**Outdoor six-axis positioner**

**Who needs it and why**
- Radio observatories. Sag, wind and heat shift the subreflector by some millimetres; this unit moves it back in all six directions.
- 25 units a year.

**Performance**
- Travel: at least ±10 mm along and ±2° about each axis, one at a time
- Speed: at least 2 mm/s along any axis
- Steps of 2 µm or finer, with no noticeable loss on reversal
- Payload: 200 kg (2,000 N) with the payload face level; at least 1.5 margin on yield
- Wind and tipping can reverse the load
- Holds position when power fails; cannot overrun its travel

**Size and mass**
- Up to 420 mm high when raised, 750 mm across including cables, 45 kg
- Clear way through the middle: at least 300 mm, in every position

**Interfaces**
- Structure: six M8 bolts on a 492 mm circle and six M8 bolts from behind on 398 mm, each 17.5° either side of three directions 120° apart
- Payload: flange up to 480 mm across, M8 bolts on a 448 mm circle, 6 mm dowels
- Separate controller: up to three 44-way D-sub lines (shell B)
- Supply: 24 V DC by M12 push-pull connectors, 100 W at most

**Environment**
- Rain, dust and sun, −20 to 50 °C, IP54
- The payload joint is shielded from driven rain

**Service**
- Electronics can be changed with the unit in place
- A failed drive can be changed on site

**Cost**
- Works cost up to €30,000
- Dedicated tooling up to €10,000 in total

The designer's answer:

## What the payload asks of each leg

Six legs of variable length between two rings give six motions. The legs lean 37° from upright. A level payload of 2,000 N, plus about 150 N for the moving ring and its fittings, loads each leg with 2,150 / (6 × 0.80) ≈ 450 N. I size every leg for 900 N, push or pull, to leave room for wind, some tipping and an off-centre payload.

Lifting the ring 10 mm changes a leg by 8.1 mm. Tilting it 2° changes a leg by less than 8 mm. A stroke of ±12 mm between hard stops, with limit switches at about ±11 mm, covers both.

## Keeping the middle open

| Choice | Alternative | Why it loses |
|---|---|---|
| Six legs between two rings | Six stacked stages | Seven plates of 550/376 mm, only 20 mm thick, weigh 48 kg before any drive; the limit is 45 kg |
| Ball screw, 2 mm lead | Sliding screw | At about 30% efficiency, 0.6 N m gives 2π × 0.6 × 0.3 / 0.002 = 565 N, short of 900 N; its nut also needs play |
| Universal joints | Ball joints | They let the ram spin with the screw, so each leg would need a key |
| Rings cut from plate | Cast rings | Two patterns for 25 sets a year would eat into the tooling money that the rubber moulds need |

Each leg's centre line passes 211 mm from the middle. With a bellows of about 31 mm radius, the legs leave a 360 mm way through.

The base is 550 mm across because its land also carries three connector boxes, which reach from radius 188 to 269 mm. The moving ring needs only 516 mm. Both have a 376 mm opening.

## A leg that loses almost nothing on reversal

Motor, coupling and bearings stand in line inside a drive tube, and the screw rises from its top. The ram slides over the tube, so the guides share length with the drive.

- **Drive:** the motor has a 100:1 strain-wave gear, so one motor turn moves the leg 20 µm. Lost motion of 3 arcmin is 2 mm × 3 / 21,600 = 0.28 µm.
- **Thrust:** at 90% efficiency, 0.6 N m gives 2π × 0.6 × 0.9 / 0.002 ≈ 1,700 N.
- **Speed:** 60 rpm × 2 mm = 2 mm/s of leg.
- **Thrust path:** two angular contact bearings pass the load to the tube and keep it off the gear.
- **Guides:** a bronze cap on the tube runs in the ram, and a bronze bush in the ram runs on the tube, each with 0.08 mm of play on diameter.
- **Stops:** the nut's flange meets the cap at one end and the bush meets it at the other.
- **Power failure:** a spring-applied brake in the motor holds the screw.

## Joints without play

Each joint has two whole 6 mm pins in one cross, 7.5 mm apart. Intersecting axes would need split pins. The controller allows for the offset and for the ram's slight twist.

Pins are picked 2 to 4 µm over the bore of their needle cups. A disc spring, pressed from 0.85 to 0.6 mm, pushes the cross against a bronze washer and removes end float.

At 900 N, each pin end carries 450 N at 5.3 mm from the cross: 2,385 N mm / 21.5 mm³ = 111 MPa, low for hardened steel. The joint swings more than 9° before the cross reaches a fork floor.

## Keeping weather out and letting air through

Chloroprene bellows cover the stroke and short boots cover the lower joints, all clamped on 49 mm seats. A leg changes volume as it moves, so it must breathe. A membrane vent in each upper foot opens through a shallow groove under the moving ring, behind the skirt. The lower feet are closed by O-rings.

The skirt rises 41 mm above the payload face and hangs 43 mm below the ring. Its upper half-rings come off alone to uncover the payload joint.

## Making 25 a year

| Pieces | Material | Process | What it asks of the shape |
|---|---|---|---|
| Rings | Aluminium 6061-T6, nickel | Cut from plate, turned, milled, drilled | Plain rounds, stock drills |
| Drive tubes | Aluminium 6061-T6, nickel | Turned, then milled | Bores stepped from the ends |
| Boxes, lugs | Aluminium 6061-T6, nickel | Milled | Pocket corners larger than the cutter |
| Skirt | Aluminium 5052-H32, anodised | Laser-cut, rolled | One thickness, gaps at the butts |
| Box covers | Aluminium 5052-H32, nickel | Laser-cut, bent | Simple U |
| Feet, yokes | Steel C45, nickel | Turned, milled | Cup seats reamed in line |
| Rams | Stainless 303 | Turned, fork milled | Thread relief |
| Crosses | 42CrMo4, blackened | Milled, reamed | Plain block |
| Caps, bushes | Bronze CuSn12 | Turned | Pin-spanner holes |
| Thrust washers | Phosphor bronze | Laser-cut | Flat |
| Bellows, boots | Rubber CR | Compression-moulded | Even wall of about 1.2 mm |
| Gaskets, label | Foam, EPDM; PET | Cut from sheet | Flat |
| Boards | FR4 | Etched, soldered | Clear of screw heads |

Motors, ball screws, bearings, needle cups, graded pins, clamps, vents, glands and connectors are bought.

## Building from the joints outwards

1. Press needle cups into the forks and dowels into the feet; pin a cross into each foot.
2. Fit the lower foot, cable glands and cables to the yoke.
3. Fit motor, coupling and sensor board to the drive tube, connect the cables, and screw the tube to the yoke.
4. Slide on the bush, insert the screw with its bearings and nut, and tighten the cap.
5. Lower the ram over the nut, draw the nut up with four screws, and turn in the bush.
6. Pin on the upper foot, then stretch on bellows and boot.
7. Bolt six legs to the base and the moving ring to the legs.
8. Fit boxes, plug in the cables and fit the skirt.

## Check against the brief

Two needs are missed so far: the sensor boards can't be changed with the unit in place, and the payload allowed at each tilt has yet to be worked out and marked. The model that follows doesn't have this marking and can't be released without it.

| Target | Verdict |
|---|---|
| ±10 mm, ±2° | Met: about 8 mm of leg travel needed, ±11 mm usable |
| 2 mm/s | Met: at least 2.4 mm/s upwards, the slowest axis |
| 2 µm steps, reversal | To be tested; the gear loses 0.28 µm a leg |
| 200 kg level, margin 1.5 | Not shown yet for the crosses, which are stressed most; pins and forks are lightly stressed. An overlap of 0.02 mm with the pins would alone give about 610 MPa against a yield near 750 MPa, a margin of 1.2. The crosses are therefore reamed for 0.006 to 0.014 mm: at most 610 × 0.014 / 0.02 = 427 MPa. A pull of 900 N on the 2 mm of metal outside a pin adds about (900 × 6 / 8) / (17.8 × 2² / 6) = 57 MPa, which leaves 750 / 484 ≈ 1.55. That is too close for an estimate, and it leaves out the 1.5 mm of metal between the two pins, where both fits act. The stress there must be worked out before release, and the pins set further apart if the margin falls below 1.5. The pins' grip at 0.006 mm is to be tested |
| Reversing load | To be tested; screw, bearings and joints hold both ways and are sized for 900 N a leg. A 200 kg payload on edge exceeds that, so the payload allowed at each tilt comes first |
| Holds without power, cannot overrun | Brake to be tested; hard stops at ±12 mm |
| Height 420 mm | Met: 360 mm at mid-stroke, about 375 mm raised |
| 750 mm across | Met: about 680 mm over the cable loops |
| 300 mm clear way | Met: about 350 mm with the ring shifted 10 mm |
| 45 kg | Met: 38 kg |
| 24 V, 100 W | To be tested; current limits hold six motors to 6 × 0.43 × 24 = 62 W, and the brakes and boards come on top; their draw has still to be added up against the 100 W |
| Interfaces | Met: bolt circles, dowels and connectors as given; a 480 mm flange fits inside the 516 mm skirt |
| IP54, −20 to 50 °C, sun | To be tested, with the ageing of rubber and cables in sunlight |
| Payload joint shielded | To be tested; 41 mm of skirt above the face stops rain from the side, but the gap round the flange is open above; if the joint gets wet, the gap needs a cover, which isn't in the model |
| Electronics changed in place | Met for the drive boards: with cover and plugs off, two screws from above release each box. Missed for the sensor boards, which sit inside the legs; question to the buyer: may they be changed with the leg, as the drives are? |
| Drive changed on site | Open: possible only by changing a whole leg, with the payload off, the moving ring lifted and the base's underside free; the motor's own screws lie under the ball screw. Question to the buyer: is the structure open beneath the feet, or may the unit be taken off it? |
| €30,000, tooling €10,000 | Not costed; plate rings, plain turned parts and bought drives serve it, and only the rubber needs moulds |

Open, and to be settled before release:

- With the unit on edge, a 200 kg payload can load some legs with 2,000 / (3 × 0.60) ≈ 1,100 N, before its overhang. That exceeds my 900 N, so steep tipping needs a lighter payload or its own calculation. A failed leg could drop the payload, so the payload allowed at each tilt, with its overhang, must be worked out and marked on the unit before release.
- The crosses' margin, the power draw and the two questions to the buyer, as the table says.

Trade-offs I accept:

- The outer base bolts must be tilted in past the legs.
- The inner box threads leave only 2 mm of metal to the base's opening.

design.py (build123d, millimetres) builds the pieces and their assembly, and ends with product, the parts list, where each made piece names the folder of its shop programs. Its other words: bodies: what moves as one, the first standing still; joins: how the copies of a body hold; joints: a tree, each at 0 in the pose drawn; stops: copies that meet at the end of a range; loops: pins that close a linkage; couples: gears, screws, belts and cables; springs: their two ends; order: each copy with the way it comes from, and how far; show: about six seconds of the product at work; stands: false if it is held, hung or bolted down; mounted: what a wall, door or bench holds; carries: the load of its use; yearly: how many are made in a year; spec: the ratings, loads, sizes and flows of such a product; harnesses: wires and cables with their ends, holds and runs, cut to length. Part 1 of 2:

FILE: design.py
"""Weather-protected six-axis hexapod: six ball-screw struts on offset universal joints between two rings."""
import math

from build123d import *


PLAY, GUIDE_PLAY, SLIP, LOCATE = 0.04, 0.08, 0.15, 0.02  # running fits, the ram's guides, spigots, registers
PIN_OVER, TIGHT = 0.01, 0.01  # m6 pins are so much over size, and the holes that they are pressed into so much under
PITCH = {2: 0.4, 2.5: 0.45, 3: 0.5, 4: 0.7, 5: 0.8, 8: 1.25}  # coarse threads
FINE = 1  # pitch of all larger threads

# Rings
BASE_D, BASE_T, APERTURE = 550, 25, 376
RING_D, RING_T, RING_Z = 516, 26, 293
PAIRS = (270, 30, 150)  # where the pairs of feet stand; the upper pairs and the boxes lie midway
MOUNT_M, MOUNT_D, MOUNT_RS, MOUNT_ANGLE = 8, 9, (246, 199), 17.5  # outer holes clear M8, ISO 273; the inner, under the struts, are tapped for bolts from behind
PAYLOAD_R, PAYLOAD_M, PAYLOAD_DEEP = 224, 8, 16
PAYLOAD_ANGLES = (0, 60, 150, 180, 240, 330)  # three opposite pairs
EYE_R = 198  # M8 for lifting eyes
DOWEL_D, DOWEL_ANGLES = 6, (70, 170, 250, 350)
VENT_D, VENT_M, VENT_TAP, VENT_ROOM, VENT_DEEP = 4, 8, 8, 14, 7  # a membrane vent in each upper foot; O-rings shut the lower feet
AIRWAY_L, AIRWAY_W, AIRWAY_DEEP, AIRWAY_ANGLE = 32, 4, 1.5, -30  # opens under the moving ring, behind the shield
LABEL_L, LABEL_W, LABEL_T, LABEL_R, LABEL_ANGLE = 40, 38, 0.2, 215, 120
LABEL_BED, LABEL_SUNK = (LABEL_L + 2, LABEL_W + 2), 0.3  # keeps it below the payload

# Shields
SHIELD_T, SHIELD_H, SHIELD_GAP, SEAM_Z = 2, 54.7, 0.6, 305
SEAMS, SHIELD_END = (120, 300), 1.8
SHIELD_ANGLES = [SHIELD_END + k * (180 - 2 * SHIELD_END) / 4 for k in range(5)]
UPPER_ROW, LOWER_ROW = 8.2, 17.7  # screws from the seam edge
SHIELD_M, SHIELD_HOLE, SHIELD_SINK, SHIELD_SCREW_L, RIM_DEEP = 4, 5, 7.5, 8, 7.5
LUG_L, LUG_W, LUG_H, LUG_SCREW_R = 16, 12, 12, 247.5  # carries the lower shield
LUG_FACE = RING_D / 2 - 0.1 - LUG_SCREW_R
NOTCH_L, NOTCH_W, NOTCH_DEEP, NOTCH_CORNER = 13, 8.5, 2.2, 2

# Feet and universal joints
FOOT_D, FOOT_R, FOOT_OFF, FOOT_RISE, FOOT_H = 56, 226, 30.5, 19, 50
FOOT_TOE, TOE_H = 24.5, 2  # the slope's feather edge is trimmed
FOOT_SCREWS = ((0, -19), (19, 1.5), (-19, 1.5), (0, 13))
FOOT_M, FOOT_TAP, FOOT_GRIP, FOOT_HOLE, FOOT_SINK = 5, 7, 19.5, 5.5, 10
FOOT_DOWELS, FOOT_DOWEL_D, FOOT_DOWEL_L, FOOT_DOWEL_IN, DOWEL_DEEP = ((14, 14), (-14, -14)), 4, 12, 7, 8  # pressed in the foot, a slip fit in the ring
SEAT_D, SEAT_L = 49, 10  # under the rubber cuffs
EAR_W, EAR_T, EAR_H, EAR_GAP, PIN_UP = 16, 9.5, 14.5, 19, 6.5  # forks
PIN_D, PIN_L, PIN_OFFSET, CROSS_END = 6, 40, 7.5, 5  # lapped pins on offset axes
PIN_GRADE = 0.03  # oversize of the middle grade, which is the one drawn
PIN_PRELOAD = 0.003  # each pin is picked so much over the gauged bore of its paired, pressed-in cups
CROSS_BORE = PIN_D + PIN_GRADE - 0.01  # reamed to suit its pin's grade, 0.006 to 0.014 under it
CUP_D, CUP_L, CUP_SET, CUP_LEAD = 10, 9, 0.2, 10.6  # needle cup HK0609, open so that the pin can be pressed out again
CUP_SEAT, CUP_FREE = CUP_D - 0.02, CUP_D + 0.025  # reamed undersize; a drawn cup is oversize until pressed in
WASHER_D, WASHER_BORE, WASHER_T = 12, 6.2, 0.6  # thrust washer between cross and ear
DISC_D, DISC_T, DISC_FREE = 12.5, 0.5, 0.85  # DIN 2093 B, opposite the washer; squeezed to its thickness it presses with 285 N
CROSS_W, CROSS_H = EAR_GAP - 2 * WASHER_T, PIN_OFFSET + 2 * CROSS_END
FOOT_PIN = SEAT_L + PIN_UP
STRUT_PIN = FOOT_PIN + PIN_OFFSET
FORK_FLOOR = STRUT_PIN + PIN_UP
SPAN = Vector(FOOT_R, -FOOT_OFF, RING_Z - FOOT_RISE).rotate(Axis.Z, 60) - Vector(FOOT_R, FOOT_OFF, BASE_T + FOOT_RISE)

# Strut: heights run along its axis from the foot's slope, at mid-stroke
STROKE, LEAD = 12, 2  # each way
COLLAR_D, COLLAR_Z, COLLAR_TOP = 60, 39.5, 62
NECK_D, NECK_Z = 51, 61
FLANGE_D, FLANGE_Z, FLANGE_TOP = 58, 73, 82.5
CAVITY_D, CAVITY_Z = 34, 34.5  # room for the wires
GLAND_M, GLAND_AT, GLAND_TILT, GLAND_TAP, GLAND_DRILL = 10, (24, 10.5, 48), 30, 8, 19
GLAND_AF, GLAND_H, GLAND_THREAD, CABLE_D = 12, 18, 6, 5.5
GLAND_ROOM = 9.5  # both stand on one open flat, with this much room for a socket above their axes
TIE_M, TIE_R, TIE_ANGLES, TIE_HOLE, TIE_TAP = 3, 20.5, (60, 120, 240, 300), 3.4, 9.5  # the heads lie under the bellows
TIE_Z = FLANGE_TOP + SEAT_L
SEAL_D, VENT_SEAL_D, SEAL_CORD, SEAL_GROOVE, SEAL_DEEP = 46, 12, 1.5, 2, 1.15  # O-rings under tube and feet, squeezed 23%
MOTOR_D, MOTOR_BORE, MOTOR_L, MOTOR_Z, MOTOR_WALL, MOTOR_BOSS = 26, 26.5, 80, 135, 4, 14
MOTOR_M, MOTOR_R, MOTOR_HOLE, MOTOR_TAP, MOTOR_ANGLES = 2.5, 9.5, 2.7, 5, (0, 120, 240)
FLUTE_D, FLUTE_TOP = 11, 110  # three flutes in the motor's bore let a chuck get near enough to drill its screw holes
MOTOR_SOCKETS = ((-4, 6.4), (3, 8.9))  # JST GH for motor and brake, and for the encoder: place and length
SHAFT_D, SHAFT_FLAT, SHAFT_L = 6, 2.5, 14
COUPLING_D, COUPLING_L, COUPLING_Z, HUB_L, KEY_HOLE = 19, 18, 142.5, 6, 5
LOCK_NUT_D, LOCK_NUT_H = 18, 6
JOURNAL_D, BEARING_D, BEARING_W, BEARING_Z, SHOULDER_D, BALL_D = 10, 26, 8, 168, 24, 4.8  # two 7000 bearings
BEARING_TOP = BEARING_Z + 2 * BEARING_W
SCREW_D, SCREW_TOP, SCREW_COLLAR = 12, 244, 2
NUT_D, NUT_BORE, NUT_Z, NUT_TOP, SCREW_ROOM = 21, 21.5, 206, 231, 14
NUT_FLANGE_D, NUT_SEAT, PILOT_D, PILOT_TOP = 37, 214, 22, 221  # the nut's ground pilot centres it in the ram
NUT_M, NUT_R, NUT_HOLE, NUT_SINK, NUT_SCREW_Z = 4, 15, 5, 8, 242.5  # four screws draw its flange up
GUIDE_D, CAP_M, CAP_BORE, CAP_THREAD_Z, RELIEF = 34, 33, 23, 171, 2.5
TUBE_TOP = BEARING_TOP - 0.5  # the cap bears on the outer rings
BUSH_Z, BUSH_L, BUSH_LIP, BUSH_M, BUSH_THREAD = 118, 31, 8, 40, 10
MAGNET_D, MAGNET_BORE, MAGNET_T = 40, 35, 3  # glued into the bush, south face down
CAP_Z, CAP_TOP, CAP_BAND = BUSH_Z + BUSH_L + STROKE, NUT_Z - STROKE, 12  # its two ends are the hard stops
RAM_D, RAM_BORE, RAM_Z, RAM_FLOOR = 43, 38, BUSH_Z + BUSH_LIP, SPAN.length - FORK_FLOOR
RAM_NOSE, RAM_TAPER = 41.6, 4  # eases its edge under the bellows
WRENCH_D, WRENCH_DEEP, CAP_WRENCH_R, BUSH_WRENCH_Z = 2, 1.6, 15, 123.5  # for pin spanners
CHANNEL_W, CHANNEL_FLOOR, CHANNEL_Z, CHANNEL_TOP, DUCT_D, DUCT_R, DUCT_Z = 11, 14, 93, 147, 7, 17.8, 53
SENSOR_L, SENSOR_W, SENSOR_T, SENSOR_M, SENSOR_TAP = 43, 10, 0.8, 2, 4  # Hall switches under the magnet
SENSOR_Z = BUSH_Z + MAGNET_T / 2
SENSOR_SCREW = MOTOR_Z + MOTOR_WALL / 2 - SENSOR_Z

# Bellows, boots and their clamps
RUBBER_T, CREST_R, CUFF_L, SQUEEZE = 1.2, 1, 9, 0.3
BELLOWS_D, BELLOWS_BORE, BELLOWS_FOLDS, BELLOWS_L = 61, 47, 21, SPAN.length - FLANGE_TOP
BOOT_D, BOOT_FOLDS = 62, 2
BAND_W, BAND_T, WORM_D, WORM_L = 7.5, 0.7, 7, 13
CUFF_R, BAND_R = (SEAT_D - SQUEEZE) / 2, SEAT_D / 2 + RUBBER_T - SQUEEZE  # the band squeezes the cuff by 25%

# Connector boxes: x points outward
BOXES = (210, 330, 90)
BOX_R, BOX_X, BOX_Y, BOX_H, BOX_TOP, BOX_BEVEL = 227, 66, 104, 68, 64, 10
BOSS_W, BOSS_T, PAD_W, PAD_T = 48, 6.2, 34, 6
ROOM_X, ROOM_Y, ROOM_H, ROOM_CORNER = 58, 86, 58.5, 7.5
WINDOW_W, WINDOW_H, WINDOW_CORNER = 32, 42, 6
BOX_M, BOX_TAP, BOX_HOLE, BOX_SCREW_X, SILL_Z = 4, 12, 4.5, 35, (BOX_H - WINDOW_H) / 2  # two screws from above, one of them behind the cover
NICHE_W, NICHE_DEEP, BONDED_D, BONDED_T = 20, 8, 7, 1  # the other stands in a niche of the pad; both on bonded seals
GASKET_T, GASKET_GAP, FOAM_T, FOAM_GAP = 1.5, 1, 3, 2  # closed-cell foam under box and cover; boss and pad stand on the base
COVER_T, COVER_BEND, COVER_LEG, COVER_H, COVER_W = 1, 1, 8.7, 67, BOSS_W + 2 * SLIP
COVER_M, COVER_HOLE, COVER_TAP, COVER_SCREWS, COVER_SCREW_X = 2.5, 2.9, 6, 52, 3.3
DSUB_Y, DSUB_SCREWS, DSUB_FLANGE, DSUB_SHELL, DSUB_CUT = 7, 47.04, (57, 17, 7.5), (39.8, 9.2), (41, 10.4)  # D-sub shell B, IEC 60807
DSUB_OPENING, DSUB_SEAL_T, DSUB_GAP, DSUB_STOP = (52, 11, 5), 1, 0.8, 4.6  # a rubber frame round shell and posts, squeezed 20% to two stops
RECESS, RECESS_DEEP, PANEL_T, DSUB_ROOM, POST_HOLE, POST_TAP = (57, 19), 2, 1.5, 22, 3.2, 4.5
PANEL_Z = BOX_H - RECESS_DEEP - PANEL_T
INLET_AT, INLET_M, INLET_D = (21.5, -12), 12, 18
SOCKET_X, SOCKET_Z, SOCKET_M, SOCKET_D, SOCKET_RIM, SOCKET_L = 14, 17, 14, 20, 4, 11
PLUG_D, PLUG_L, PLUG_NOSE, PLUG_IN = 13, 34, 10, 9
BOARD_X, BOARD_Y, BOARD_T, BOARD_M, BOARD_TAP, SPACER_H = 56, 76, 1.6, 3, 4.2, 3
BOARD_SCREWS = [(x, y) for x in (-22, 22) for y in (-27, 27)]
BOARD_NOTCH = 14  # round the supply socket

# Cables: each strut's two are tied into one slack loop; places are outward, sideways and up from its foot
MEET, MEET_WAY, PART, PART_WAY = (16, 102, 19), (1, -0.4, 0.15), (-6, 105, 65), (-0.35, -0.65, -0.65)
PLUG_RUNS, LOOP_L, GLAND_RUNS = (60, 54), 203, (59, 63)  # motor cable, sensor cable
SLACK = [((50, 96, 16), (73, 109, 57), (28, 121, 82)), ((45, 89, 47), (54, 97, 103), (2, 114, 109)),
         *[((41, 84, 37), (59, 84, 87), (19, 112, 97))] * 3, ((51, 100, 35), (73, 112, 87), (22, 123, 97))]
INNER_RUNS = {"motor": (46, (4, -10, 39), (-6, -5, 38)), "encoder": (43, (8, 10, 39), (-2, 9, 37)),  # length and way
              "sensor": (90, (0, 9, 43), (-13, 2, 49), (-16, 0, 57), (-16.5, 0, 64), (-17, 0, 85))}
LEAD_L = 39  # from socket to board
MOTOR_AMPS = 0.43

# Nets of a box's two struts from pin 1 on
MOTOR_NETS = [(f"MA{n}", f"MB{n}", "+24V", f"BRAKE{n}") for n in (1, 2)]
ENCODER_NETS = [("+5V", "GND", f"A{n}", f"NOT_A{n}", f"B{n}", f"NOT_B{n}") for n in (1, 2)]  # RS-422 pairs
SENSOR_NETS = [("+5V", "GND", f"LOW{n}", f"REF{n}", f"HIGH{n}") for n in (1, 2, "")]
COLOURS = ("white", "brown", "green", "yellow", "grey", "pink", "blue", "red", "black", "violet", "grey-pink")  # DIN 47100

UP = (Align.CENTER, Align.CENTER, Align.MIN)
DOWN = (Align.CENTER, Align.CENTER, Align.MAX)
OVER = Rot(X=180)


def steps(z, *lengths):
    """Outline (radius, height) of a stepped round from z: each length is (diameter, where it ends)."""
    points = []
    for d, end in lengths:
        points += [(d / 2, z), (d / 2, end)]
        z = end
    return points


def section(outside, inside=None):
    """Half section between two rising outlines."""
    inside = inside or [(0, outside[0][1]), (0, outside[-1][1])]
    with BuildSketch(Plane.XZ) as half:
        Polygon(*outside, *inside[::-1], align=None)
    return half.sketch


def polar(r, angles, z=0):
    return [Rot(Z=a) * Pos(r, 0, z) for a in angles]


def radial(r, angle, z):
    """A place on a round face, its z pointing outward."""
    return Rot(Z=angle) * Pos(r, 0, z) * Rot(Y=90)


def point(place, *at):
    return list((place * Pos(*at)).position)


def way(place, x=0, y=0, z=1):
    return list((place * Pos(x, y, z)).position - place.position)


def tap_drill(m):
    return round(m - PITCH.get(m, FINE), 2 if m < 3 else 1)


def drill_depth(m, thread):
    return thread + 2 * PITCH.get(m, FINE)


def tapped(m, thread, drilled=None):
    Cylinder(m / 2, thread, align=DOWN, mode=Mode.SUBTRACT)
    Cylinder(tap_drill(m) / 2, drilled or drill_depth(m, thread), align=DOWN, mode=Mode.SUBTRACT)


def countersink(d):
    Cone(d / 2 - SHIELD_T, d / 2 + SHIELD_T, 2 * SHIELD_T, mode=Mode.SUBTRACT)


def seal_groove(bore, z):
    outside, inside = [steps(z, (bore + SEAL_CORD + side * SEAL_GROOVE, z + SEAL_DEEP)) for side in (1, -1)]
    revolve(section(outside, inside), Axis.Z, mode=Mode.SUBTRACT)


def washer(outside, bore, thickness):
    with BuildPart() as ring:
        Cylinder(outside / 2, thickness, align=UP)
        Hole(bore / 2)
    return ring.part


def fork(floor):
    """Two ears on a floor, with the needle cups' seats in line along its y."""
    with BuildPart() as ears:
        with GridLocations(0, EAR_GAP + EAR_T, 1, 2):
            Box(EAR_W, EAR_T, EAR_H, align=UP)
        with Locations(Pos(Z=PIN_UP) * Rot(X=90)):
            Hole(CUP_SEAT / 2)
        with Locations([radial(EAR_GAP / 2 + EAR_T, a, PIN_UP) for a in (90, 270)]):
            countersink(CUP_LEAD)
    return floor * ears.part


def slope(hand):
    """A foot's sloping face: z along the strut, x away from the twin foot."""
    along, away = Vector(SPAN.X, hand * SPAN.Y, SPAN.Z).normalized(), Vector(0, hand, 0)
    return Plane((0, 0, FOOT_RISE), away - along * away.dot(along), along).location


def toe(hand):
    return Rot(Z=math.degrees(math.atan2(hand * SPAN.Y, SPAN.X))) * Pos(X=FOOT_TOE)


def on_sole(hand, spots):
    return [Pos(x, hand * y) * OVER for x, y in spots]


# Places. The upper end of a strut is its lower end, turned over about the strut's middle.
HANDS = (-1, 1) * 3
FEET = [Rot(Z=a) * Pos(FOOT_R, hand * FOOT_OFF, BASE_T) for a in PAIRS for hand in (-1, 1)]
HEADS = [Rot(Z=a + 60 * hand) * Pos(FOOT_R, -hand * FOOT_OFF, RING_Z) * OVER for a in PAIRS for hand in (-1, 1)]
STRUTS = [foot * slope(hand) for foot, hand in zip(FEET, HANDS)]
TOPS = [head * slope(hand) for head, hand in zip(HEADS, HANDS)]
RAMS = [top * Pos(Z=SPAN.length) * OVER for top in TOPS]
FOOT_BOLTS = [foot * at * Pos(Z=FOOT_GRIP) for foot, hand in zip(FEET, HANDS) for at in on_sole(hand, FOOT_SCREWS)]
HEAD_BOLTS = [head * at * Pos(Z=FOOT_GRIP) for head, hand in zip(HEADS, HANDS) for at in on_sole(hand, FOOT_SCREWS)]
BASE_DOWELS, RING_DOWELS = [[foot * at * OVER for foot, hand in zip(feet, HANDS) for at in on_sole(hand, FOOT_DOWELS)] for feet in (FEET, HEADS)]
ON_RING = Pos(Z=-RING_Z)
VENTS = [ON_RING * head * OVER for head in HEADS]
AIRWAYS = [vent * Rot(Z=-hand * AIRWAY_ANGLE) * Pos(X=AIRWAY_L / 2) for vent, hand in zip(VENTS, HANDS)]
MOUNTS, INNER_MOUNTS = [[at * OVER for a in PAIRS for at in polar(r, (a - MOUNT_ANGLE, a + MOUNT_ANGLE))] for r in MOUNT_RS]
LABEL = Rot(Z=LABEL_ANGLE) * Pos(LABEL_R, 0, RING_T - LABEL_SUNK)
PINS = [radial(0, 90, FOOT_PIN), radial(0, 0, STRUT_PIN)]
RIM_ANGLES = [seam + a for seam in SEAMS for a in SHIELD_ANGLES]
UPPER_SCREW_Z, LOWER_SCREW_Z = SEAM_Z + SHIELD_GAP / 2 + UPPER_ROW, SEAM_Z - SHIELD_GAP / 2 - LOWER_ROW
PAYLOAD_HOLES = polar(PAYLOAD_R, PAYLOAD_ANGLES, RING_T) + polar(EYE_R, BOXES, RING_T)
GLANDS = [Pos(GLAND_AT[0], side * GLAND_AT[1], GLAND_AT[2]) * Rot(Y=90 - GLAND_TILT) for side in (-1, 1)]
SENSOR = radial(CHANNEL_FLOOR, 180, SENSOR_Z) * Rot(Z=180)
HUB_SCREW_ZS = (COUPLING_Z + HUB_L / 2, COUPLING_Z + COUPLING_L - HUB_L / 2)
BUSH_WRENCH = [radial(RAM_D / 2, a, BUSH_WRENCH_Z) for a in (90, 270)]
BOX_PLACES = polar(BOX_R, BOXES, BASE_T + GASKET_GAP)
BOX_FEET = [Pos(side * BOX_SCREW_X, 0, -GASKET_GAP) for side in (-1, 1)]
BOX_BOLTS = [box * at for box in BOX_PLACES for at in BOX_FEET]
SOCKETS = [Pos(x, side * BOX_Y / 2, SOCKET_Z) * Rot(X=-90 * side) for side in (-1, 1) for x in (-SOCKET_X, SOCKET_X)]
COVER_HOLES = [Pos(BOX_X / 2 + COVER_SCREW_X, side * BOSS_W / 2, (BOX_H + up * COVER_SCREWS) / 2) * Rot(X=-90 * side) for side in (-1, 1) for up in (-1, 1)]
COVER = Pos(BOX_X / 2 + BOSS_T + FOAM_GAP + COVER_T, 0, BOX_H / 2)
POSTS = [Pos(side * DSUB_SCREWS / 2, DSUB_Y, BOX_H - RECESS_DEEP) for side in (-1, 1)]
BOARD = Pos(Z=ROOM_H - SPACER_H) * OVER

# Turned outlines
YOKE_OUT = steps(FORK_FLOOR, (SEAT_D, COLLAR_Z)) + [(COLLAR_D / 2 - 2, COLLAR_Z), (COLLAR_D / 2, COLLAR_Z + 1.5), (COLLAR_D / 2, COLLAR_TOP - 3), (COLLAR_D / 2 - 2.5, COLLAR_TOP)]
YOKE_IN = steps(FORK_FLOOR, (VENT_D, CAVITY_Z), (CAVITY_D, NECK_Z), (NECK_D, COLLAR_TOP))
TUBE_OUT = steps(NECK_Z, (NECK_D - SLIP, FLANGE_Z), (FLANGE_D, FLANGE_TOP), (SEAT_D, TIE_Z), (GUIDE_D - GUIDE_PLAY, CAP_THREAD_Z - RELIEF), (CAP_M - 1.5, CAP_THREAD_Z), (CAP_M, TUBE_TOP))
TUBE_IN = steps(NECK_Z, (MOTOR_BORE, MOTOR_Z), (MOTOR_BOSS, MOTOR_Z + MOTOR_WALL), (SHOULDER_D, BEARING_Z), (BEARING_D, TUBE_TOP))
CAP_OUT = steps(CAP_Z, (RAM_BORE - 0.6, CAP_TOP - CAP_BAND - 1)) + steps(CAP_TOP - CAP_BAND, (RAM_BORE - GUIDE_PLAY, CAP_TOP))
CAP_IN = steps(CAP_Z, (GUIDE_D - GUIDE_PLAY + LOCATE, CAP_THREAD_Z), (CAP_M, BEARING_TOP - RELIEF), (CAP_M + 0.4, BEARING_TOP), (CAP_BORE, CAP_TOP))
BUSH_OUT = steps(BUSH_Z, (RAM_D, RAM_Z), (BUSH_M - 1.5, RAM_Z + RELIEF), (BUSH_M, RAM_Z + BUSH_THREAD), (RAM_BORE - LOCATE, BUSH_Z + BUSH_L))
BUSH_IN = steps(BUSH_Z, (MAGNET_D + SLIP, BUSH_Z + MAGNET_T), (GUIDE_D, BUSH_Z + BUSH_L))
RAM_OUT = steps(RAM_Z, (RAM_D, RAM_FLOOR - RAM_TAPER)) + [(RAM_NOSE / 2, RAM_FLOOR)]
RAM_IN = steps(RAM_Z, (BUSH_M, RAM_Z + BUSH_THREAD), (BUSH_M + 0.4, RAM_Z + BUSH_THREAD + RELIEF), (RAM_BORE, NUT_SEAT), (PILOT_D, PILOT_TOP + 1), (NUT_BORE, NUT_TOP + 1), (SCREW_ROOM, RAM_FLOOR))


def make_base_ring():
    with BuildPart() as ring:
        Cylinder(BASE_D / 2, BASE_T, align=UP)
        Hole(APERTURE / 2)
        with Locations(MOUNTS):
            Hole(MOUNT_D / 2)
        with Locations(INNER_MOUNTS):
            Hole(MOUNT_M / 2)
        with Locations(FOOT_BOLTS):
            Hole(FOOT_HOLE / 2)
            Cylinder(FOOT_SINK / 2, BASE_T, align=UP, mode=Mode.SUBTRACT)
        with Locations(BASE_DOWELS):
            Hole((FOOT_DOWEL_D + LOCATE) / 2, DOWEL_DEEP)
        with Locations(BOX_BOLTS):
            tapped(BOX_M, BOX_TAP)
    return ring.part


def make_moving_ring():
    with BuildPart() as ring:
        Cylinder(RING_D / 2, RING_T, align=UP)
        Hole(APERTURE / 2)
        with Locations([ON_RING * at for at in HEAD_BOLTS]):
            Hole(FOOT_HOLE / 2)
            Cylinder(FOOT_SINK / 2, RING_T, align=UP, mode=Mode.SUBTRACT)
        with Locations([ON_RING * at for at in RING_DOWELS]):
            Hole((FOOT_DOWEL_D + LOCATE) / 2, DOWEL_DEEP)
        with Locations(VENTS):
            Cylinder(VENT_ROOM / 2, VENT_DEEP, align=UP, mode=Mode.SUBTRACT)
        with BuildSketch(*AIRWAYS):
            Rectangle(AIRWAY_L, AIRWAY_W)
        extrude(amount=AIRWAY_DEEP, mode=Mode.SUBTRACT)
        with BuildSketch(LABEL):
            RectangleRounded(*LABEL_BED, NOTCH_CORNER)
        extrude(amount=LABEL_SUNK, mode=Mode.SUBTRACT)
        with Locations(PAYLOAD_HOLES):
            tapped(PAYLOAD_M, PAYLOAD_DEEP)
        with Locations(polar(PAYLOAD_R, DOWEL_ANGLES)):
            Hole(DOWEL_D / 2)
        with BuildSketch(*polar(LUG_SCREW_R, RIM_ANGLES, RING_T)):
            RectangleRounded(NOTCH_L, NOTCH_W, NOTCH_CORNER)
        extrude(amount=-NOTCH_DEEP, mode=Mode.SUBTRACT)
        with Locations(polar(LUG_SCREW_R, RIM_ANGLES)):
            Hole(BOX_HOLE / 2)
        with Locations([radial(RING_D / 2, a, UPPER_SCREW_Z - RING_Z) for a in RIM_ANGLES]):
            tapped(SHIELD_M, RIM_DEEP, RING_D / 2 - LUG_SCREW_R)
            countersink(SHIELD_HOLE)
    return ring.part


def make_shield(row):
    with BuildPart() as shield:
        Cylinder(RING_D / 2 + SHIELD_T, SHIELD_H, align=UP)
        Hole(RING_D / 2)
        split(bisect_by=Plane.ZX.offset(SHIELD_GAP / 2))
        with Locations([radial(RING_D / 2 + SHIELD_T, a, row) for a in SHIELD_ANGLES]):
            Hole(SHIELD_HOLE / 2, 2 * SHIELD_T)
            countersink(SHIELD_SINK)
    return shield.part


def make_upper_shield():
    return make_shield(UPPER_ROW)


def make_lower_shield():
    return make_shield(LOWER_ROW)


def make_shield_lug():
    with BuildPart() as lug:
        with Locations((LUG_FACE - LUG_L / 2, 0)):
            Box(LUG_L, LUG_W, LUG_H, align=DOWN)
        Hole(SHIELD_M / 2)
        with Locations(radial(LUG_FACE, 0, LOWER_SCREW_Z - RING_Z)):
            tapped(SHIELD_M, RIM_DEEP, LUG_FACE)
            countersink(SHIELD_HOLE)
    return lug.part


def make_foot(hand):
    with BuildPart() as foot:
        Cylinder(FOOT_D / 2, FOOT_H, align=UP)
        split(bisect_by=Plane(slope(hand)), keep=Keep.BOTTOM)
        with Locations(toe(hand)):
            Box(FOOT_D, FOOT_D, TOE_H, align=(Align.MIN, Align.CENTER, Align.MIN), mode=Mode.SUBTRACT)
        with Locations(slope(hand)):
            Cylinder(SEAT_D / 2, SEAT_L, align=UP)
        add(fork(slope(hand) * Pos(Z=SEAT_L)))
        Cylinder(FOOT_D / 2, FOOT_H, align=UP, mode=Mode.INTERSECT)  # all lies within the turned slug
        Hole(VENT_D / 2)
        seal_groove(VENT_SEAL_D, 0)
        with Locations(on_sole(hand, FOOT_SCREWS)):
            tapped(FOOT_M, FOOT_TAP)
        with Locations(on_sole(hand, FOOT_DOWELS)):
            Hole((FOOT_DOWEL_D - TIGHT) / 2, DOWEL_DEEP)
            Hole(FOOT_DOWEL_D / 2 - 0.1, DOWEL_DEEP + 1)
        with Locations(OVER):
            tapped(VENT_M, VENT_TAP)
    return foot.part


def make_left_foot():
    return make_foot(-1)


def make_right_foot():
    return make_foot(1)


def make_cross():
    with BuildPart() as cross:
        with Locations((0, 0, -CROSS_END)):
            Box(CROSS_W, CROSS_W, CROSS_H, align=UP)
        with Locations(radial(0, 90, 0), radial(0, 0, PIN_OFFSET)):
            Hole(CROSS_BORE / 2)
    return cross.part


def make_thrust_washer():
    return washer(WASHER_D, WASHER_BORE, WASHER_T)


def make_yoke():
    with BuildPart() as yoke:
        revolve(section(YOKE_OUT, YOKE_IN), Axis.Z)
        add(fork(Pos(Z=FORK_FLOOR) * OVER * Rot(Z=90)))
        with Locations(polar(TIE_R, TIE_ANGLES, NECK_Z)):
            tapped(TIE_M, TIE_TAP)
        with Locations((-DUCT_R, 0, DUCT_Z)):  # meets the tube's duct
            Cylinder(DUCT_D / 2, NECK_Z - DUCT_Z, align=UP, mode=Mode.SUBTRACT)
        with Locations(GLANDS[0] * Pos(-GLAND_ROOM, GLAND_AT[1])):
            Box(COLLAR_D, COLLAR_D, GLAND_H, align=(Align.MIN, Align.CENTER, Align.MIN), mode=Mode.SUBTRACT)
        with Locations(GLANDS):
            tapped(GLAND_M, GLAND_TAP, GLAND_DRILL)
    return yoke.part


def make_drive_tube():
    with BuildPart() as tube:
        revolve(section(TUBE_OUT, TUBE_IN), Axis.Z)
        seal_groove(SEAL_D, NECK_Z)
        with Locations(polar(TIE_R, TIE_ANGLES, TIE_Z)):
            Hole(TIE_HOLE / 2)
        with Locations(polar(MOTOR_R, MOTOR_ANGLES, MOTOR_Z)):
            Hole(MOTOR_HOLE / 2, 2 * MOTOR_WALL)
        with Locations(polar(MOTOR_R, MOTOR_ANGLES, NECK_Z)):
            Hole(FLUTE_D / 2, FLUTE_TOP - NECK_Z)
        with BuildSketch(radial(CHANNEL_FLOOR, 180, (CHANNEL_Z + CHANNEL_TOP) / 2)):  # for the sensor board
            SlotOverall(CHANNEL_TOP - CHANNEL_Z, CHANNEL_W)
        extrude(amount=GUIDE_D, mode=Mode.SUBTRACT)
        with Locations((-DUCT_R, 0, NECK_Z)):  # for its wires
            Cylinder(DUCT_D / 2, CHANNEL_Z + DUCT_D / 2 - NECK_Z, align=UP, mode=Mode.SUBTRACT)
        with Locations(SENSOR * Pos(X=SENSOR_SCREW)):
            tapped(SENSOR_M, SENSOR_TAP)
        with Locations([radial(0, 0, z) for z in HUB_SCREW_ZS]):  # a key reaches the coupling here
            Cylinder(KEY_HOLE / 2, GUIDE_D, align=UP, mode=Mode.SUBTRACT)
    return tube.part


def make_bearing_cap():
    with BuildPart() as cap:
        revolve(section(CAP_OUT, CAP_IN), Axis.Z)
        with Locations(polar(CAP_WRENCH_R, (90, 270), CAP_TOP)):
            Hole(WRENCH_D / 2, WRENCH_DEEP)
    return cap.part


def make_guide_bush():
    with BuildPart() as bush:
        revolve(section(BUSH_OUT, BUSH_IN), Axis.Z)
        with Locations(BUSH_WRENCH):
            Hole(WRENCH_D / 2, WRENCH_DEEP)
    return bush.part


def make_ram():
    with BuildPart() as ram:
        revolve(section(RAM_OUT, RAM_IN), Axis.Z)
        add(fork(Pos(Z=RAM_FLOOR) * Rot(Z=90)))
        with Locations(polar(NUT_R, TIE_ANGLES, NUT_SCREW_Z)):
            Hole(NUT_HOLE / 2)
            Cylinder(NUT_SINK / 2, RAM_FLOOR - NUT_SCREW_Z, align=UP, mode=Mode.SUBTRACT)
    return ram.part


def folded(length, outside, bore, folds):
    """A rubber sleeve with a cuff at each end."""
    pitch = (length - 2 * SEAT_L) / folds

    def skin(cuff, root, crest, *flat):
        radii = [cuff, *[crest, root] * (folds - 1), crest, cuff]
        return [(cuff, 0), *[(r, SEAT_L + k * pitch / 2 + dz) for k, r in enumerate(radii) for dz in flat], (cuff, length)]

    with BuildPart() as sleeve:
        with BuildSketch(Plane.XZ) as wall:
            Polygon(*skin(CUFF_R + RUBBER_T, bore / 2 + RUBBER_T, outside / 2 + CREST_R, 0),
                    *skin(CUFF_R, bore / 2, outside / 2 - 2 * RUBBER_T, -RUBBER_T / 2, RUBBER_T / 2)[::-1], align=None)
            fillet(wall.vertices().group_by(Axis.X)[-1], CREST_R)
        revolve(axis=Axis.Z)
    return sleeve.part


def make_bellows():
    return folded(BELLOWS_L, BELLOWS_D, BELLOWS_BORE, BELLOWS_FOLDS)


def make_boot():
    return folded(COLLAR_Z, BOOT_D, SEAT_D, BOOT_FOLDS)


def make_box():
    with BuildPart() as box:
        Box(BOX_X, BOX_Y, BOX_H, align=UP)
        top = box.faces().sort_by(Axis.Z)[-1]
        chamfer(top.edges().filter_by(Axis.X), (BOX_Y - BOX_TOP) / 2, BOX_BEVEL, reference=top)
        with Locations(((BOX_X + BOSS_T) / 2, 0, BOX_H)):
            Box(BOSS_T, BOSS_W, BOX_H + GASKET_GAP, align=DOWN)
        with Locations((-(BOX_X + PAD_T) / 2, 0, BOX_H)):
            Box(PAD_T, PAD_W, BOX_H + GASKET_GAP, align=DOWN)
        with BuildSketch():
            RectangleRounded(ROOM_X, ROOM_Y, ROOM_CORNER)
        extrude(amount=ROOM_H, mode=Mode.SUBTRACT)
        with BuildSketch(Pos(Y=DSUB_Y)):
            RectangleRounded(ROOM_X, DSUB_ROOM, ROOM_CORNER)
        extrude(amount=PANEL_Z, mode=Mode.SUBTRACT)
        for size, deep in ((RECESS, RECESS_DEEP), (DSUB_CUT, RECESS_DEEP + PANEL_T)):
            with BuildSketch(Pos(0, DSUB_Y, BOX_H)):
                RectangleRounded(*size, NOTCH_CORNER)
            extrude(amount=-deep, mode=Mode.SUBTRACT)
        with BuildSketch(radial(0, 0, BOX_H / 2)):
            RectangleRounded(WINDOW_H, WINDOW_W, WINDOW_CORNER)
        extrude(amount=BOX_X, mode=Mode.SUBTRACT)
        with BuildSketch(radial(BOX_X / 2 + PAD_T, 180, BOX_H / 2)):
            RectangleRounded(WINDOW_H, NICHE_W, WINDOW_CORNER)
        extrude(amount=-NICHE_DEEP, mode=Mode.SUBTRACT)
        with Locations(POSTS):
            Hole(POST_HOLE / 2)
        with Locations((*INLET_AT, BOX_H)):
            Hole(INLET_M / 2)
        with Locations(SOCKETS):
            Hole(SOCKET_M / 2, SOCKET_L)
        with Locations(BOX_FEET):
            Cylinder(BOX_HOLE / 2, BOX_H / 2, align=UP, mode=Mode.SUBTRACT)
        with Locations([Pos(*at, ROOM_H) * OVER for at in BOARD_SCREWS]):
            tapped(BOARD_M, BOARD_TAP)
        with Locations(COVER_HOLES):
            tapped(COVER_M, COVER_TAP)
    return box.part


def make_cover():
    with BuildPart() as cover:
        with BuildSketch():
            for inset, mode in ((0, Mode.ADD), (COVER_T, Mode.SUBTRACT)):
                with Locations((-COVER_LEG, 0)):
                    RectangleRounded(2 * (COVER_LEG - inset), COVER_W + 2 * (COVER_T - inset), COVER_BEND + COVER_T - inset, mode=mode)
            Rectangle(2 * COVER_LEG, BOX_Y, mode=Mode.INTERSECT)
        extrude(amount=COVER_H / 2, both=True)
        with Locations([COVER.inverse() * at for at in COVER_HOLES]):
            Hole(COVER_HOLE / 2, 2 * COVER_T)
    return cover.part


def make_cover_gasket():
    with BuildPart() as gasket:
        with BuildSketch():
            Rectangle(COVER_H, BOSS_W - 2 * COVER_BEND)
            RectangleRounded(WINDOW_H, WINDOW_W, WINDOW_CORNER, mode=Mode.SUBTRACT)
        extrude(amount=FOAM_T)
    return gasket.part


def make_box_gasket():
    with BuildPart() as gasket:
        with BuildSketch():
            Rectangle(BOX_X - 2 * SLIP, BOX_Y)
            RectangleRounded(ROOM_X, ROOM_Y, ROOM_CORNER, mode=Mode.SUBTRACT)
        extrude(amount=GASKET_T)
    return gasket.part


def make_connector_gasket():
    with BuildPart() as gasket:
        with BuildSketch():
            RectangleRounded(*DSUB_FLANGE)
            RectangleRounded(*DSUB_OPENING, mode=Mode.SUBTRACT)
        extrude(amount=DSUB_SEAL_T)
    return gasket.part


def make_drive_board():
    with BuildPart() as board:
        with BuildSketch():
            RectangleRounded(BOARD_X, BOARD_Y, ROOM_CORNER)
            with Locations((BOARD_X / 2, -INLET_AT[1])):
                SlotCenterToCenter(BOARD_X - 2 * INLET_AT[0], BOARD_NOTCH, mode=Mode.SUBTRACT)
            with Locations(BOARD_SCREWS):
                Circle(POST_HOLE / 2, mode=Mode.SUBTRACT)
        extrude(amount=BOARD_T)
    return board.part


def make_sensor_board():
    with BuildPart() as board:
        Box(SENSOR_L, SENSOR_W, SENSOR_T, align=UP)
        with Locations((SENSOR_SCREW, 0)):
            Hole(SENSOR_M / 2 + 0.1)
    return board.part


def make_label():
    with BuildPart() as label:
        Box(LABEL_L, LABEL_W, LABEL_T, align=UP)
    return label.part


# Bought parts

def turned(outside, inside=None):
    with BuildPart() as piece:
        revolve(section(outside, inside), Axis.Z)
    return piece.part


def hexagon(across, z, height, mode=Mode.ADD):
    with BuildSketch(Plane.XY.offset(z)) as outline:
        RegularPolygon(across / 2, 6, major_radius=False)
    extrude(outline.sketch, height, mode=mode)


def socket_screw(outline, key):
    with BuildPart() as screw:
        revolve(section(outline), Axis.Z)
        hexagon(key, outline[-1][1], -0.6 * key, Mode.SUBTRACT)
    return screw.part


def cross_screw(outline, m):
    with BuildPart() as screw:
        revolve(section(outline), Axis.Z)
        with BuildSketch(Plane.XZ, Plane.YZ):
            with Locations((0, outline[-1][1])):
                Polygon((0.55 * m, 0), (-0.55 * m, 0), (0, -0.55 * m), align=None)
        extrude(amount=0.1 * m, both=True, mode=Mode.SUBTRACT)
    return screw.part


def make_cap_screw(m, length):  # ISO 4762
    head, key = {2.5: (4.5, 2), 3: (5.5, 2.5), 4: (7, 3), 5: (8.5, 4)}[m]
    return socket_screw(steps(-length, (m, 0), (head, m)), key)


def make_set_screw(m, length):  # ISO 4026
    return socket_screw([(0.38 * m, -length), (m / 2, 0.12 * m - length), (m / 2, 0)], m / 2)


def make_lug_screw():  # ISO 7380 M4 x 30
    return socket_screw(steps(-30, (SHIELD_M, 0), (7.6, 0.4)) + [(3, 1.5), (1.7, 2.2)], 2.5)


def make_pan_screw(m, length):  # ISO 7045
    head, high = {2: (4, 1.6), 2.5: (5, 2.1), 3: (5.6, 2.4)}[m]
    return cross_screw(steps(-length, (m, 0), (head, 0.45 * high)) + [(0.43 * head, 0.8 * high), (0.3 * head, high)], m)


def make_shield_screw():  # DIN 965
    return cross_screw(steps(-SHIELD_SCREW_L, (SHIELD_M, (SHIELD_M - SHIELD_SINK) / 2)) + [(SHIELD_SINK / 2, 0)], SHIELD_M)


def make_dowel(d, length, over=PIN_OVER):  # shaped as ISO 8734
    return turned([(0.45 * d, 0), *steps(0.2 * d, (d + over, length))])


def make_needle_cup():
    return washer(CUP_FREE, PIN_D + PIN_GRADE - PIN_PRELOAD, CUP_L)


def make_disc_spring():
    return turned(steps(0, (DISC_D, DISC_T)), steps(DISC_FREE - DISC_T, (WASHER_BORE, DISC_FREE)))


def make_gear_motor():
    with BuildPart() as motor:
        revolve(section(steps(-MOTOR_L, (MOTOR_D, 0), (MOTOR_BOSS - PLAY, 2))), Axis.Z)
        Hole(SHAFT_D / 2 + PLAY, MOTOR_TAP)
        with Locations(polar(MOTOR_R, MOTOR_ANGLES)):
            Hole(MOTOR_M / 2, MOTOR_TAP)
        for x, length in MOTOR_SOCKETS:
            with Locations((x, 0, -MOTOR_L)):
                Box(4.4, length, 3, align=UP, mode=Mode.SUBTRACT)
    return motor.part


def shaft_flat(z):
    with Locations((SHAFT_FLAT + SHAFT_D / 2, 0, z)):
        Box(SHAFT_D, SHAFT_D, HUB_L, mode=Mode.SUBTRACT)


def make_motor_shaft():
    with BuildPart() as shaft:
        revolve(section(steps(-MOTOR_TAP, (SHAFT_D, SHAFT_L))), Axis.Z)
        shaft_flat(SHAFT_L - HUB_L / 2)
    return shaft.part


def make_coupling():
    top = COUPLING_Z + COUPLING_L
    with BuildPart() as coupling:
        revolve(section(steps(COUPLING_Z, (COUPLING_D, COUPLING_Z + HUB_L), (COUPLING_D - 3, top - HUB_L), (COUPLING_D, top)), steps(COUPLING_Z, (SHAFT_D, top))), Axis.Z)
        with Locations([radial(0, 0, z) for z in HUB_SCREW_ZS]):
            Cylinder(TIE_M / 2, COUPLING_D, align=UP, mode=Mode.SUBTRACT)
    return coupling.part


def make_ball_screw():
    with BuildPart() as screw:
        revolve(section(steps(HUB_SCREW_ZS[1] - HUB_L / 2, (SHAFT_D, BEARING_Z - LOCK_NUT_H - 1), (JOURNAL_D, BEARING_TOP), (SCREW_D + 2, BEARING_TOP + SCREW_COLLAR), (SCREW_D, SCREW_TOP))), Axis.Z)
        shaft_flat(HUB_SCREW_ZS[1])
    return screw.part


def make_ball_nut():
    with BuildPart() as nut:
        revolve(section(steps(NUT_Z, (NUT_FLANGE_D, NUT_SEAT), (PILOT_D - LOCATE, PILOT_TOP), (NUT_D, NUT_TOP)), steps(NUT_Z, (SCREW_D + 0.1, NUT_TOP))), Axis.Z)
        with Locations(polar(NUT_R, TIE_ANGLES, NUT_SEAT)):
            Hole(NUT_M / 2)
    return nut.part


def make_lock_nut():
    with BuildPart() as nut:
        revolve(section(steps(-LOCK_NUT_H, (LOCK_NUT_D, -1), (JOURNAL_D + 4, 0)), steps(-LOCK_NUT_H, (JOURNAL_D, 0))), Axis.Z)
        with PolarLocations(LOCK_NUT_D / 2, 3):
            Box(3, 3, LOCK_NUT_H, align=DOWN, mode=Mode.SUBTRACT)
    return nut.part


def make_outer_ring():
    with BuildPart() as ring:
        revolve(section(steps(0, (BEARING_D, BEARING_W)), steps(0, (BEARING_D - 5, BEARING_W))), Axis.Z)
        with Locations((0, 0, BEARING_W / 2)):
            Torus((BEARING_D + JOURNAL_D) / 4, BALL_D / 2 + PLAY, mode=Mode.SUBTRACT)
    return ring.part


def make_inner_ring():
    with BuildPart() as ring:
        revolve(section(steps(0, (JOURNAL_D + 5, BEARING_W)), steps(0, (JOURNAL_D, BEARING_W))), Axis.Z)
        with Locations((0, 0, BEARING_W / 2)):
            Torus((BEARING_D + JOURNAL_D) / 4, BALL_D / 2)
    return ring.part


def make_o_ring(bore):
    with BuildPart() as ring:
        Torus((bore + SEAL_CORD) / 2, SEAL_CORD / 2)
    return ring.part


def make_clamp():
    with BuildPart() as clamp:
        Cylinder(BAND_R + BAND_T, BAND_W)
        worm = Pos(X=BAND_R + BAND_T + WORM_D / 2) * Rot(X=90)
        with Locations(worm):
            Cylinder(WORM_D / 2, WORM_L)
            Box(WORM_D, WORM_D, WORM_L - 2, align=(Align.MAX, Align.CENTER, Align.CENTER))
        with BuildSketch(worm):  # the worm's head
            RegularPolygon(0.45 * WORM_D, 6)
        extrude(amount=0.9 * WORM_L)
        Hole(BAND_R)
        with PolarLocations(BAND_R + BAND_T, 12, 50, 60):  # the band's rolled teeth
            Box(BAND_T, 1, BAND_W - 3, mode=Mode.SUBTRACT)
    return clamp.part


def make_gland():
    with BuildPart() as gland:
        revolve(section(steps(-GLAND_THREAD, (GLAND_M, 0), (GLAND_AF - 1, GLAND_H - 1)) + [(GLAND_M / 2, GLAND_H)]), Axis.Z)
        hexagon(GLAND_AF, 0, 8)
        hexagon(GLAND_AF, 10, 6)
        Hole(CABLE_D / 2)
    return gland.part


def make_breather():
    with BuildPart() as plug:
        Cylinder(VENT_M / 2, 6, align=DOWN)
        hexagon(10, 0, 5)
    return plug.part


def make_socket(m, rim):
    with BuildPart() as socket:
        revolve(section(steps(-SOCKET_L, (m, 0), (rim, 1.5)) + [(rim / 2 - 2.5, SOCKET_RIM)]), Axis.Z)
        with Locations((0, 0, SOCKET_RIM)):
            Hole(PLUG_NOSE / 2, PLUG_IN)
    return socket.part


def make_plug():
    grip = [length for z in (8, 12, 16, 20) for length in ((PLUG_D, z), (PLUG_D - 0.8, z + 0.8))]
    return turned(steps(-PLUG_IN, (PLUG_NOSE, 0), *grip, (PLUG_D, 24), (PLUG_D - 2, PLUG_L)))


def make_dsub():
    with BuildPart() as dsub:
        with BuildSketch(Plane.XY.offset(-DSUB_GAP)):
            RectangleRounded(*DSUB_FLANGE)
        extrude(amount=-POST_TAP)
        with Locations((0, 0, -DSUB_GAP)):
            Box(*DSUB_SHELL, PANEL_Z - DSUB_GAP - ROOM_H + SPACER_H, align=DOWN)
        with GridLocations(DSUB_SCREWS, 0, 2, 1):
            Cylinder(DSUB_STOP / 2, DSUB_GAP, align=DOWN)
        with BuildSketch(Plane.XY.offset(-DSUB_GAP)) as shell:
            Trapezoid(*DSUB_SHELL, 80)
            fillet(shell.vertices(), 2.5)
            offset(amount=-0.5, mode=Mode.SUBTRACT)
            for x, y, count in ((-0.57, -1.98, 15), (0.57, 0, 15), (-0.57, 1.98, 14)):
                with Locations((x, y)), GridLocations(2.29, 0, count, 1):
                    Circle(0.38)
        extrude(amount=6 + DSUB_GAP)
        with GridLocations(DSUB_SCREWS, 0, 2, 1):
            Hole(BOARD_M / 2, POST_TAP)
    return dsub.part


def make_jack_post():
    with BuildPart() as post:
        Cylinder(BOARD_M / 2, 5, align=DOWN)
        hexagon(4.75, 0, 4.5)
        with Locations((0, 0, 4.5)):
            Hole(1.4, 3.5)
    return post.part


PORTS = [box * at for box in BOX_PLACES for at in SOCKETS]
OUTLETS = [strut * at for strut in STRUTS for at in GLANDS]
CUPS = [pin * side * Pos(Z=EAR_GAP / 2 + CUP_SET) for pin in PINS for side in (Pos(), OVER)]
CLAMPS = [end * Pos(Z=z) * Rot(Z=-hand * a) * Rot(X=90 + 90 * hand * way) for strut, top, hand in zip(STRUTS, TOPS, HANDS) for end, z, a, way in (
    (strut, CUFF_L / 2, 200, -1), (strut, COLLAR_Z - CUFF_L / 2, 0, 1), (strut, FLANGE_TOP + SEAT_L / 2, 285, 1), (top, CUFF_L / 2, 200, -1))]
SHIELD_SCREWS = [radial(RING_D / 2 + SHIELD_T, a, z) for z in (UPPER_SCREW_Z, LOWER_SCREW_Z) for a in RIM_ANGLES]


def copies(piece, places, within=(Pos(),)):
    return [place * at * piece for place in places for at in within]


if __name__ == "__main__":
    assembly = Compound(children=[
        Pos() * make_base_ring(),  # Base ring-1
        Pos(Z=RING_Z) * make_moving_ring(),  # Moving ring-1
        Pos(Z=RING_Z) * LABEL * make_label(),  # Label-1
        *copies(make_upper_shield(), polar(0, SEAMS, SEAM_Z + SHIELD_GAP / 2)),  # Upper shield
        *copies(make_lower_shield(), polar(0, SEAMS, SEAM_Z - SHIELD_GAP / 2), [Rot(Y=180)]),  # Lower shield
        *copies(make_shield_lug(), polar(LUG_SCREW_R, RIM_ANGLES, RING_Z)),  # Shield lug
        *copies(make_lug_screw(), polar(LUG_SCREW_R, RIM_ANGLES, RING_Z + RING_T - NOTCH_DEEP)),  # Lug screw
        *copies(make_shield_screw(), SHIELD_SCREWS),  # Shield screw
        *copies(make_left_foot(), (FEET + HEADS)[::2]),  # Left foot
        *copies(make_right_foot(), (FEET + HEADS)[1::2]),  # Right foot
        *copies(make_cap_screw(FOOT_M, 25), FOOT_BOLTS + HEAD_BOLTS),  # Foot screw
        *copies(make_dowel(FOOT_DOWEL_D, FOOT_DOWEL_L), BASE_DOWELS + RING_DOWELS, [Pos(Z=FOOT_DOWEL_IN - FOOT_DOWEL_L)]),  # Foot dowel
        *copies(make_o_ring(VENT_SEAL_D), FEET, [Pos(Z=SEAL_DEEP / 2)]),  # Foot seal
        *copies(make_breather(), HEADS, [OVER]),  # Breather
        *copies(make_cross(), STRUTS + TOPS, [Pos(Z=FOOT_PIN)]),  # Cross
        *copies(make_dowel(PIN_D, PIN_L, PIN_GRADE), STRUTS + TOPS, [pin * Pos(Z=-PIN_L / 2) for pin in PINS]),  # Joint pin
        *copies(make_thrust_washer(), STRUTS + TOPS, [pin * Pos(Z=-EAR_GAP / 2) for pin in PINS]),  # Thrust washer
        *copies(make_disc_spring(), STRUTS + TOPS, [pin * Pos(Z=EAR_GAP / 2) * OVER for pin in PINS]),  # Disc spring
        *copies(make_needle_cup(), STRUTS + TOPS, CUPS),  # Needle cup
        *copies(make_yoke(), STRUTS),  # Yoke
        *copies(make_gland(), OUTLETS),  # Gland
        *copies(make_drive_tube(), STRUTS),  # Drive tube
        *copies(make_o_ring(SEAL_D), STRUTS, [Pos(Z=NECK_Z + SEAL_DEEP / 2)]),  # O-ring
        *copies(make_cap_screw(TIE_M, 40), STRUTS, polar(TIE_R, TIE_ANGLES, TIE_Z)),  # Tube screw

        *copies(make_gear_motor(), STRUTS, [Pos(Z=MOTOR_Z)]),  # Gear motor
        *copies(make_motor_shaft(), STRUTS, [Pos(Z=MOTOR_Z)]),  # Motor shaft
        *copies(make_cap_screw(MOTOR_M, 8), STRUTS, polar(MOTOR_R, MOTOR_ANGLES, MOTOR_Z + MOTOR_WALL)),  # Motor screw
        *copies(make_coupling(), STRUTS),  # Coupling
        *copies(make_set_screw(TIE_M, 6), STRUTS, [radial(SHAFT_FLAT + 6, 0, z) for z in HUB_SCREW_ZS]),  # Hub screw
        *copies(make_ball_screw(), STRUTS),  # Ball screw
        *copies(make_lock_nut(), STRUTS, [Pos(Z=BEARING_Z)]),  # Lock nut
        *copies(make_outer_ring(), STRUTS, [Pos(Z=BEARING_Z), Pos(Z=BEARING_TOP) * OVER]),  # Bearing outer ring
        *copies(make_inner_ring(), STRUTS, [Pos(Z=BEARING_Z), Pos(Z=BEARING_TOP) * OVER]),  # Bearing inner ring
        *copies(make_bearing_cap(), STRUTS),  # Bearing cap
        *copies(make_sensor_board(), STRUTS, [SENSOR]),  # Sensor board
        *copies(make_pan_screw(SENSOR_M, 4), STRUTS, [SENSOR * Pos(SENSOR_SCREW, 0, SENSOR_T)]),  # Sensor screw
        *copies(make_ram(), RAMS),  # Ram
        *copies(make_guide_bush(), RAMS),  # Guide bush
        *copies(washer(MAGNET_D, MAGNET_BORE, MAGNET_T), RAMS, [Pos(Z=BUSH_Z)]),  # Magnet
        *copies(make_ball_nut(), RAMS),  # Ball nut
        *copies(make_cap_screw(NUT_M, 35), RAMS, polar(NUT_R, TIE_ANGLES, NUT_SCREW_Z)),  # Ram screw
        *copies(make_bellows(), STRUTS, [Pos(Z=FLANGE_TOP)]),  # Bellows
        *copies(make_boot(), STRUTS),  # Boot
        *copies(make_clamp(), CLAMPS),  # Hose clamp
        *copies(make_box(), BOX_PLACES),  # Box
        *copies(make_box_gasket(), BOX_PLACES, [Pos(Z=-GASKET_GAP)]),  # Box gasket
        *copies(washer(BONDED_D, BOX_HOLE, BONDED_T), BOX_BOLTS, [Pos(Z=GASKET_GAP + SILL_Z)]),  # Bonded seal
        *copies(make_cap_screw(BOX_M, 25), BOX_BOLTS, [Pos(Z=GASKET_GAP + SILL_Z + BONDED_T)]),  # Box screw
        *copies(make_cover(), BOX_PLACES, [COVER]),  # Cover
        *copies(make_cover_gasket(), BOX_PLACES, [radial(BOX_X / 2 + BOSS_T + FOAM_GAP - FOAM_T, 0, BOX_H / 2)]),  # Cover gasket
        *copies(make_pan_screw(COVER_M, 6), BOX_PLACES, [at * Pos(Z=SLIP + COVER_T) for at in COVER_HOLES]),  # Cover screw
        *copies(make_socket(SOCKET_M, SOCKET_D), PORTS[::2]),  # Motor socket
        *copies(make_socket(SOCKET_M, SOCKET_D), PORTS[1::2]),  # Sensor socket
        *copies(make_plug(), PORTS[::2], [Pos(Z=SOCKET_RIM)]),  # Motor plug
        *copies(make_plug(), PORTS[1::2], [Pos(Z=SOCKET_RIM)]),  # Sensor plug
        *copies(make_socket(INLET_M, INLET_D), BOX_PLACES, [Pos(*INLET_AT, BOX_H)]),  # Supply socket
        *copies(make_dsub(), BOX_PLACES, [Pos(0, DSUB_Y, PANEL_Z)]),  # Signal connector
        *copies(make_connector_gasket(), BOX_PLACES, [Pos(0, DSUB_Y, PANEL_Z - DSUB_GAP)]),  # Connector gasket
        *copies(make_jack_post(), BOX_PLACES, POSTS),  # Jack post
        *copies(make_drive_board(), BOX_PLACES, [BOARD]),  # Drive board
        *copies(turned(steps(0, (6, SPACER_H)), steps(0, (POST_HOLE, SPACER_H))), BOX_PLACES, [Pos(*at, ROOM_H - SPACER_H) for at in BOARD_SCREWS]),  # Spacer
        *copies(make_pan_screw(BOARD_M, 8), BOX_PLACES, [BOARD * Pos(*at, BOARD_T) for at in BOARD_SCREWS]),  # Board screw
    ])


def names(piece, k, each=1):
    """The copies of a piece in the k-th strut, joint or box, counted from 0."""
    return [f"{piece}-{k * each + n + 1}" for n in range(each)]


def made(material, finish, *pieces):
    return {piece: {"folder": piece.lower().replace(" ", "_"), "material": material, "finish": finish} for piece in pieces}


def bought(name, material, finish, grams, *threads):
    return {"bought": name, "material": material, "finish": finish, "grams": grams, "threads": list(threads)}


def thread(male, d, start, end, place=Pos(), pitch=None):
    return {"male": male, "d": d, "pitch": pitch or PITCH.get(d, FINE), "from": point(place, 0, 0, start), "to": point(place, 0, 0, end)}


def put(pieces, direction, travel):
    return {"put": pieces, "from": direction, "travel": travel}


MOTOR = "strain-wave gear motor 26 mm, 24 V, 60 rpm, 0.6 N m, 100:1, no backlash, lost motion under 3 arcmin, with RS-422 encoder and spring-applied brake"
BALL_SCREW = "ground ball screw and preloaded flanged nut 12 x 2, thread 58 long, 2.6 kN"
BEARING = "angular contact bearing 7000, 10 x 26 x 8, 25 deg, P4"
LINKS = (("Motor", 4, "A", "4x0.14 PUR cable"), ("Sensor", 12, "G", "12x0.08 screened twisted-pair PUR cable"))  # the screen ends on the plug's shell
PIECES = {
    **made("aluminium 6061-T6", "satin nickel", "Base ring", "Moving ring", "Shield lug", "Drive tube", "Box"),
    **made("aluminium 5052-H32", "anodised aluminium", "Upper shield", "Lower shield"),
    **made("aluminium 5052-H32", "satin nickel", "Cover"),
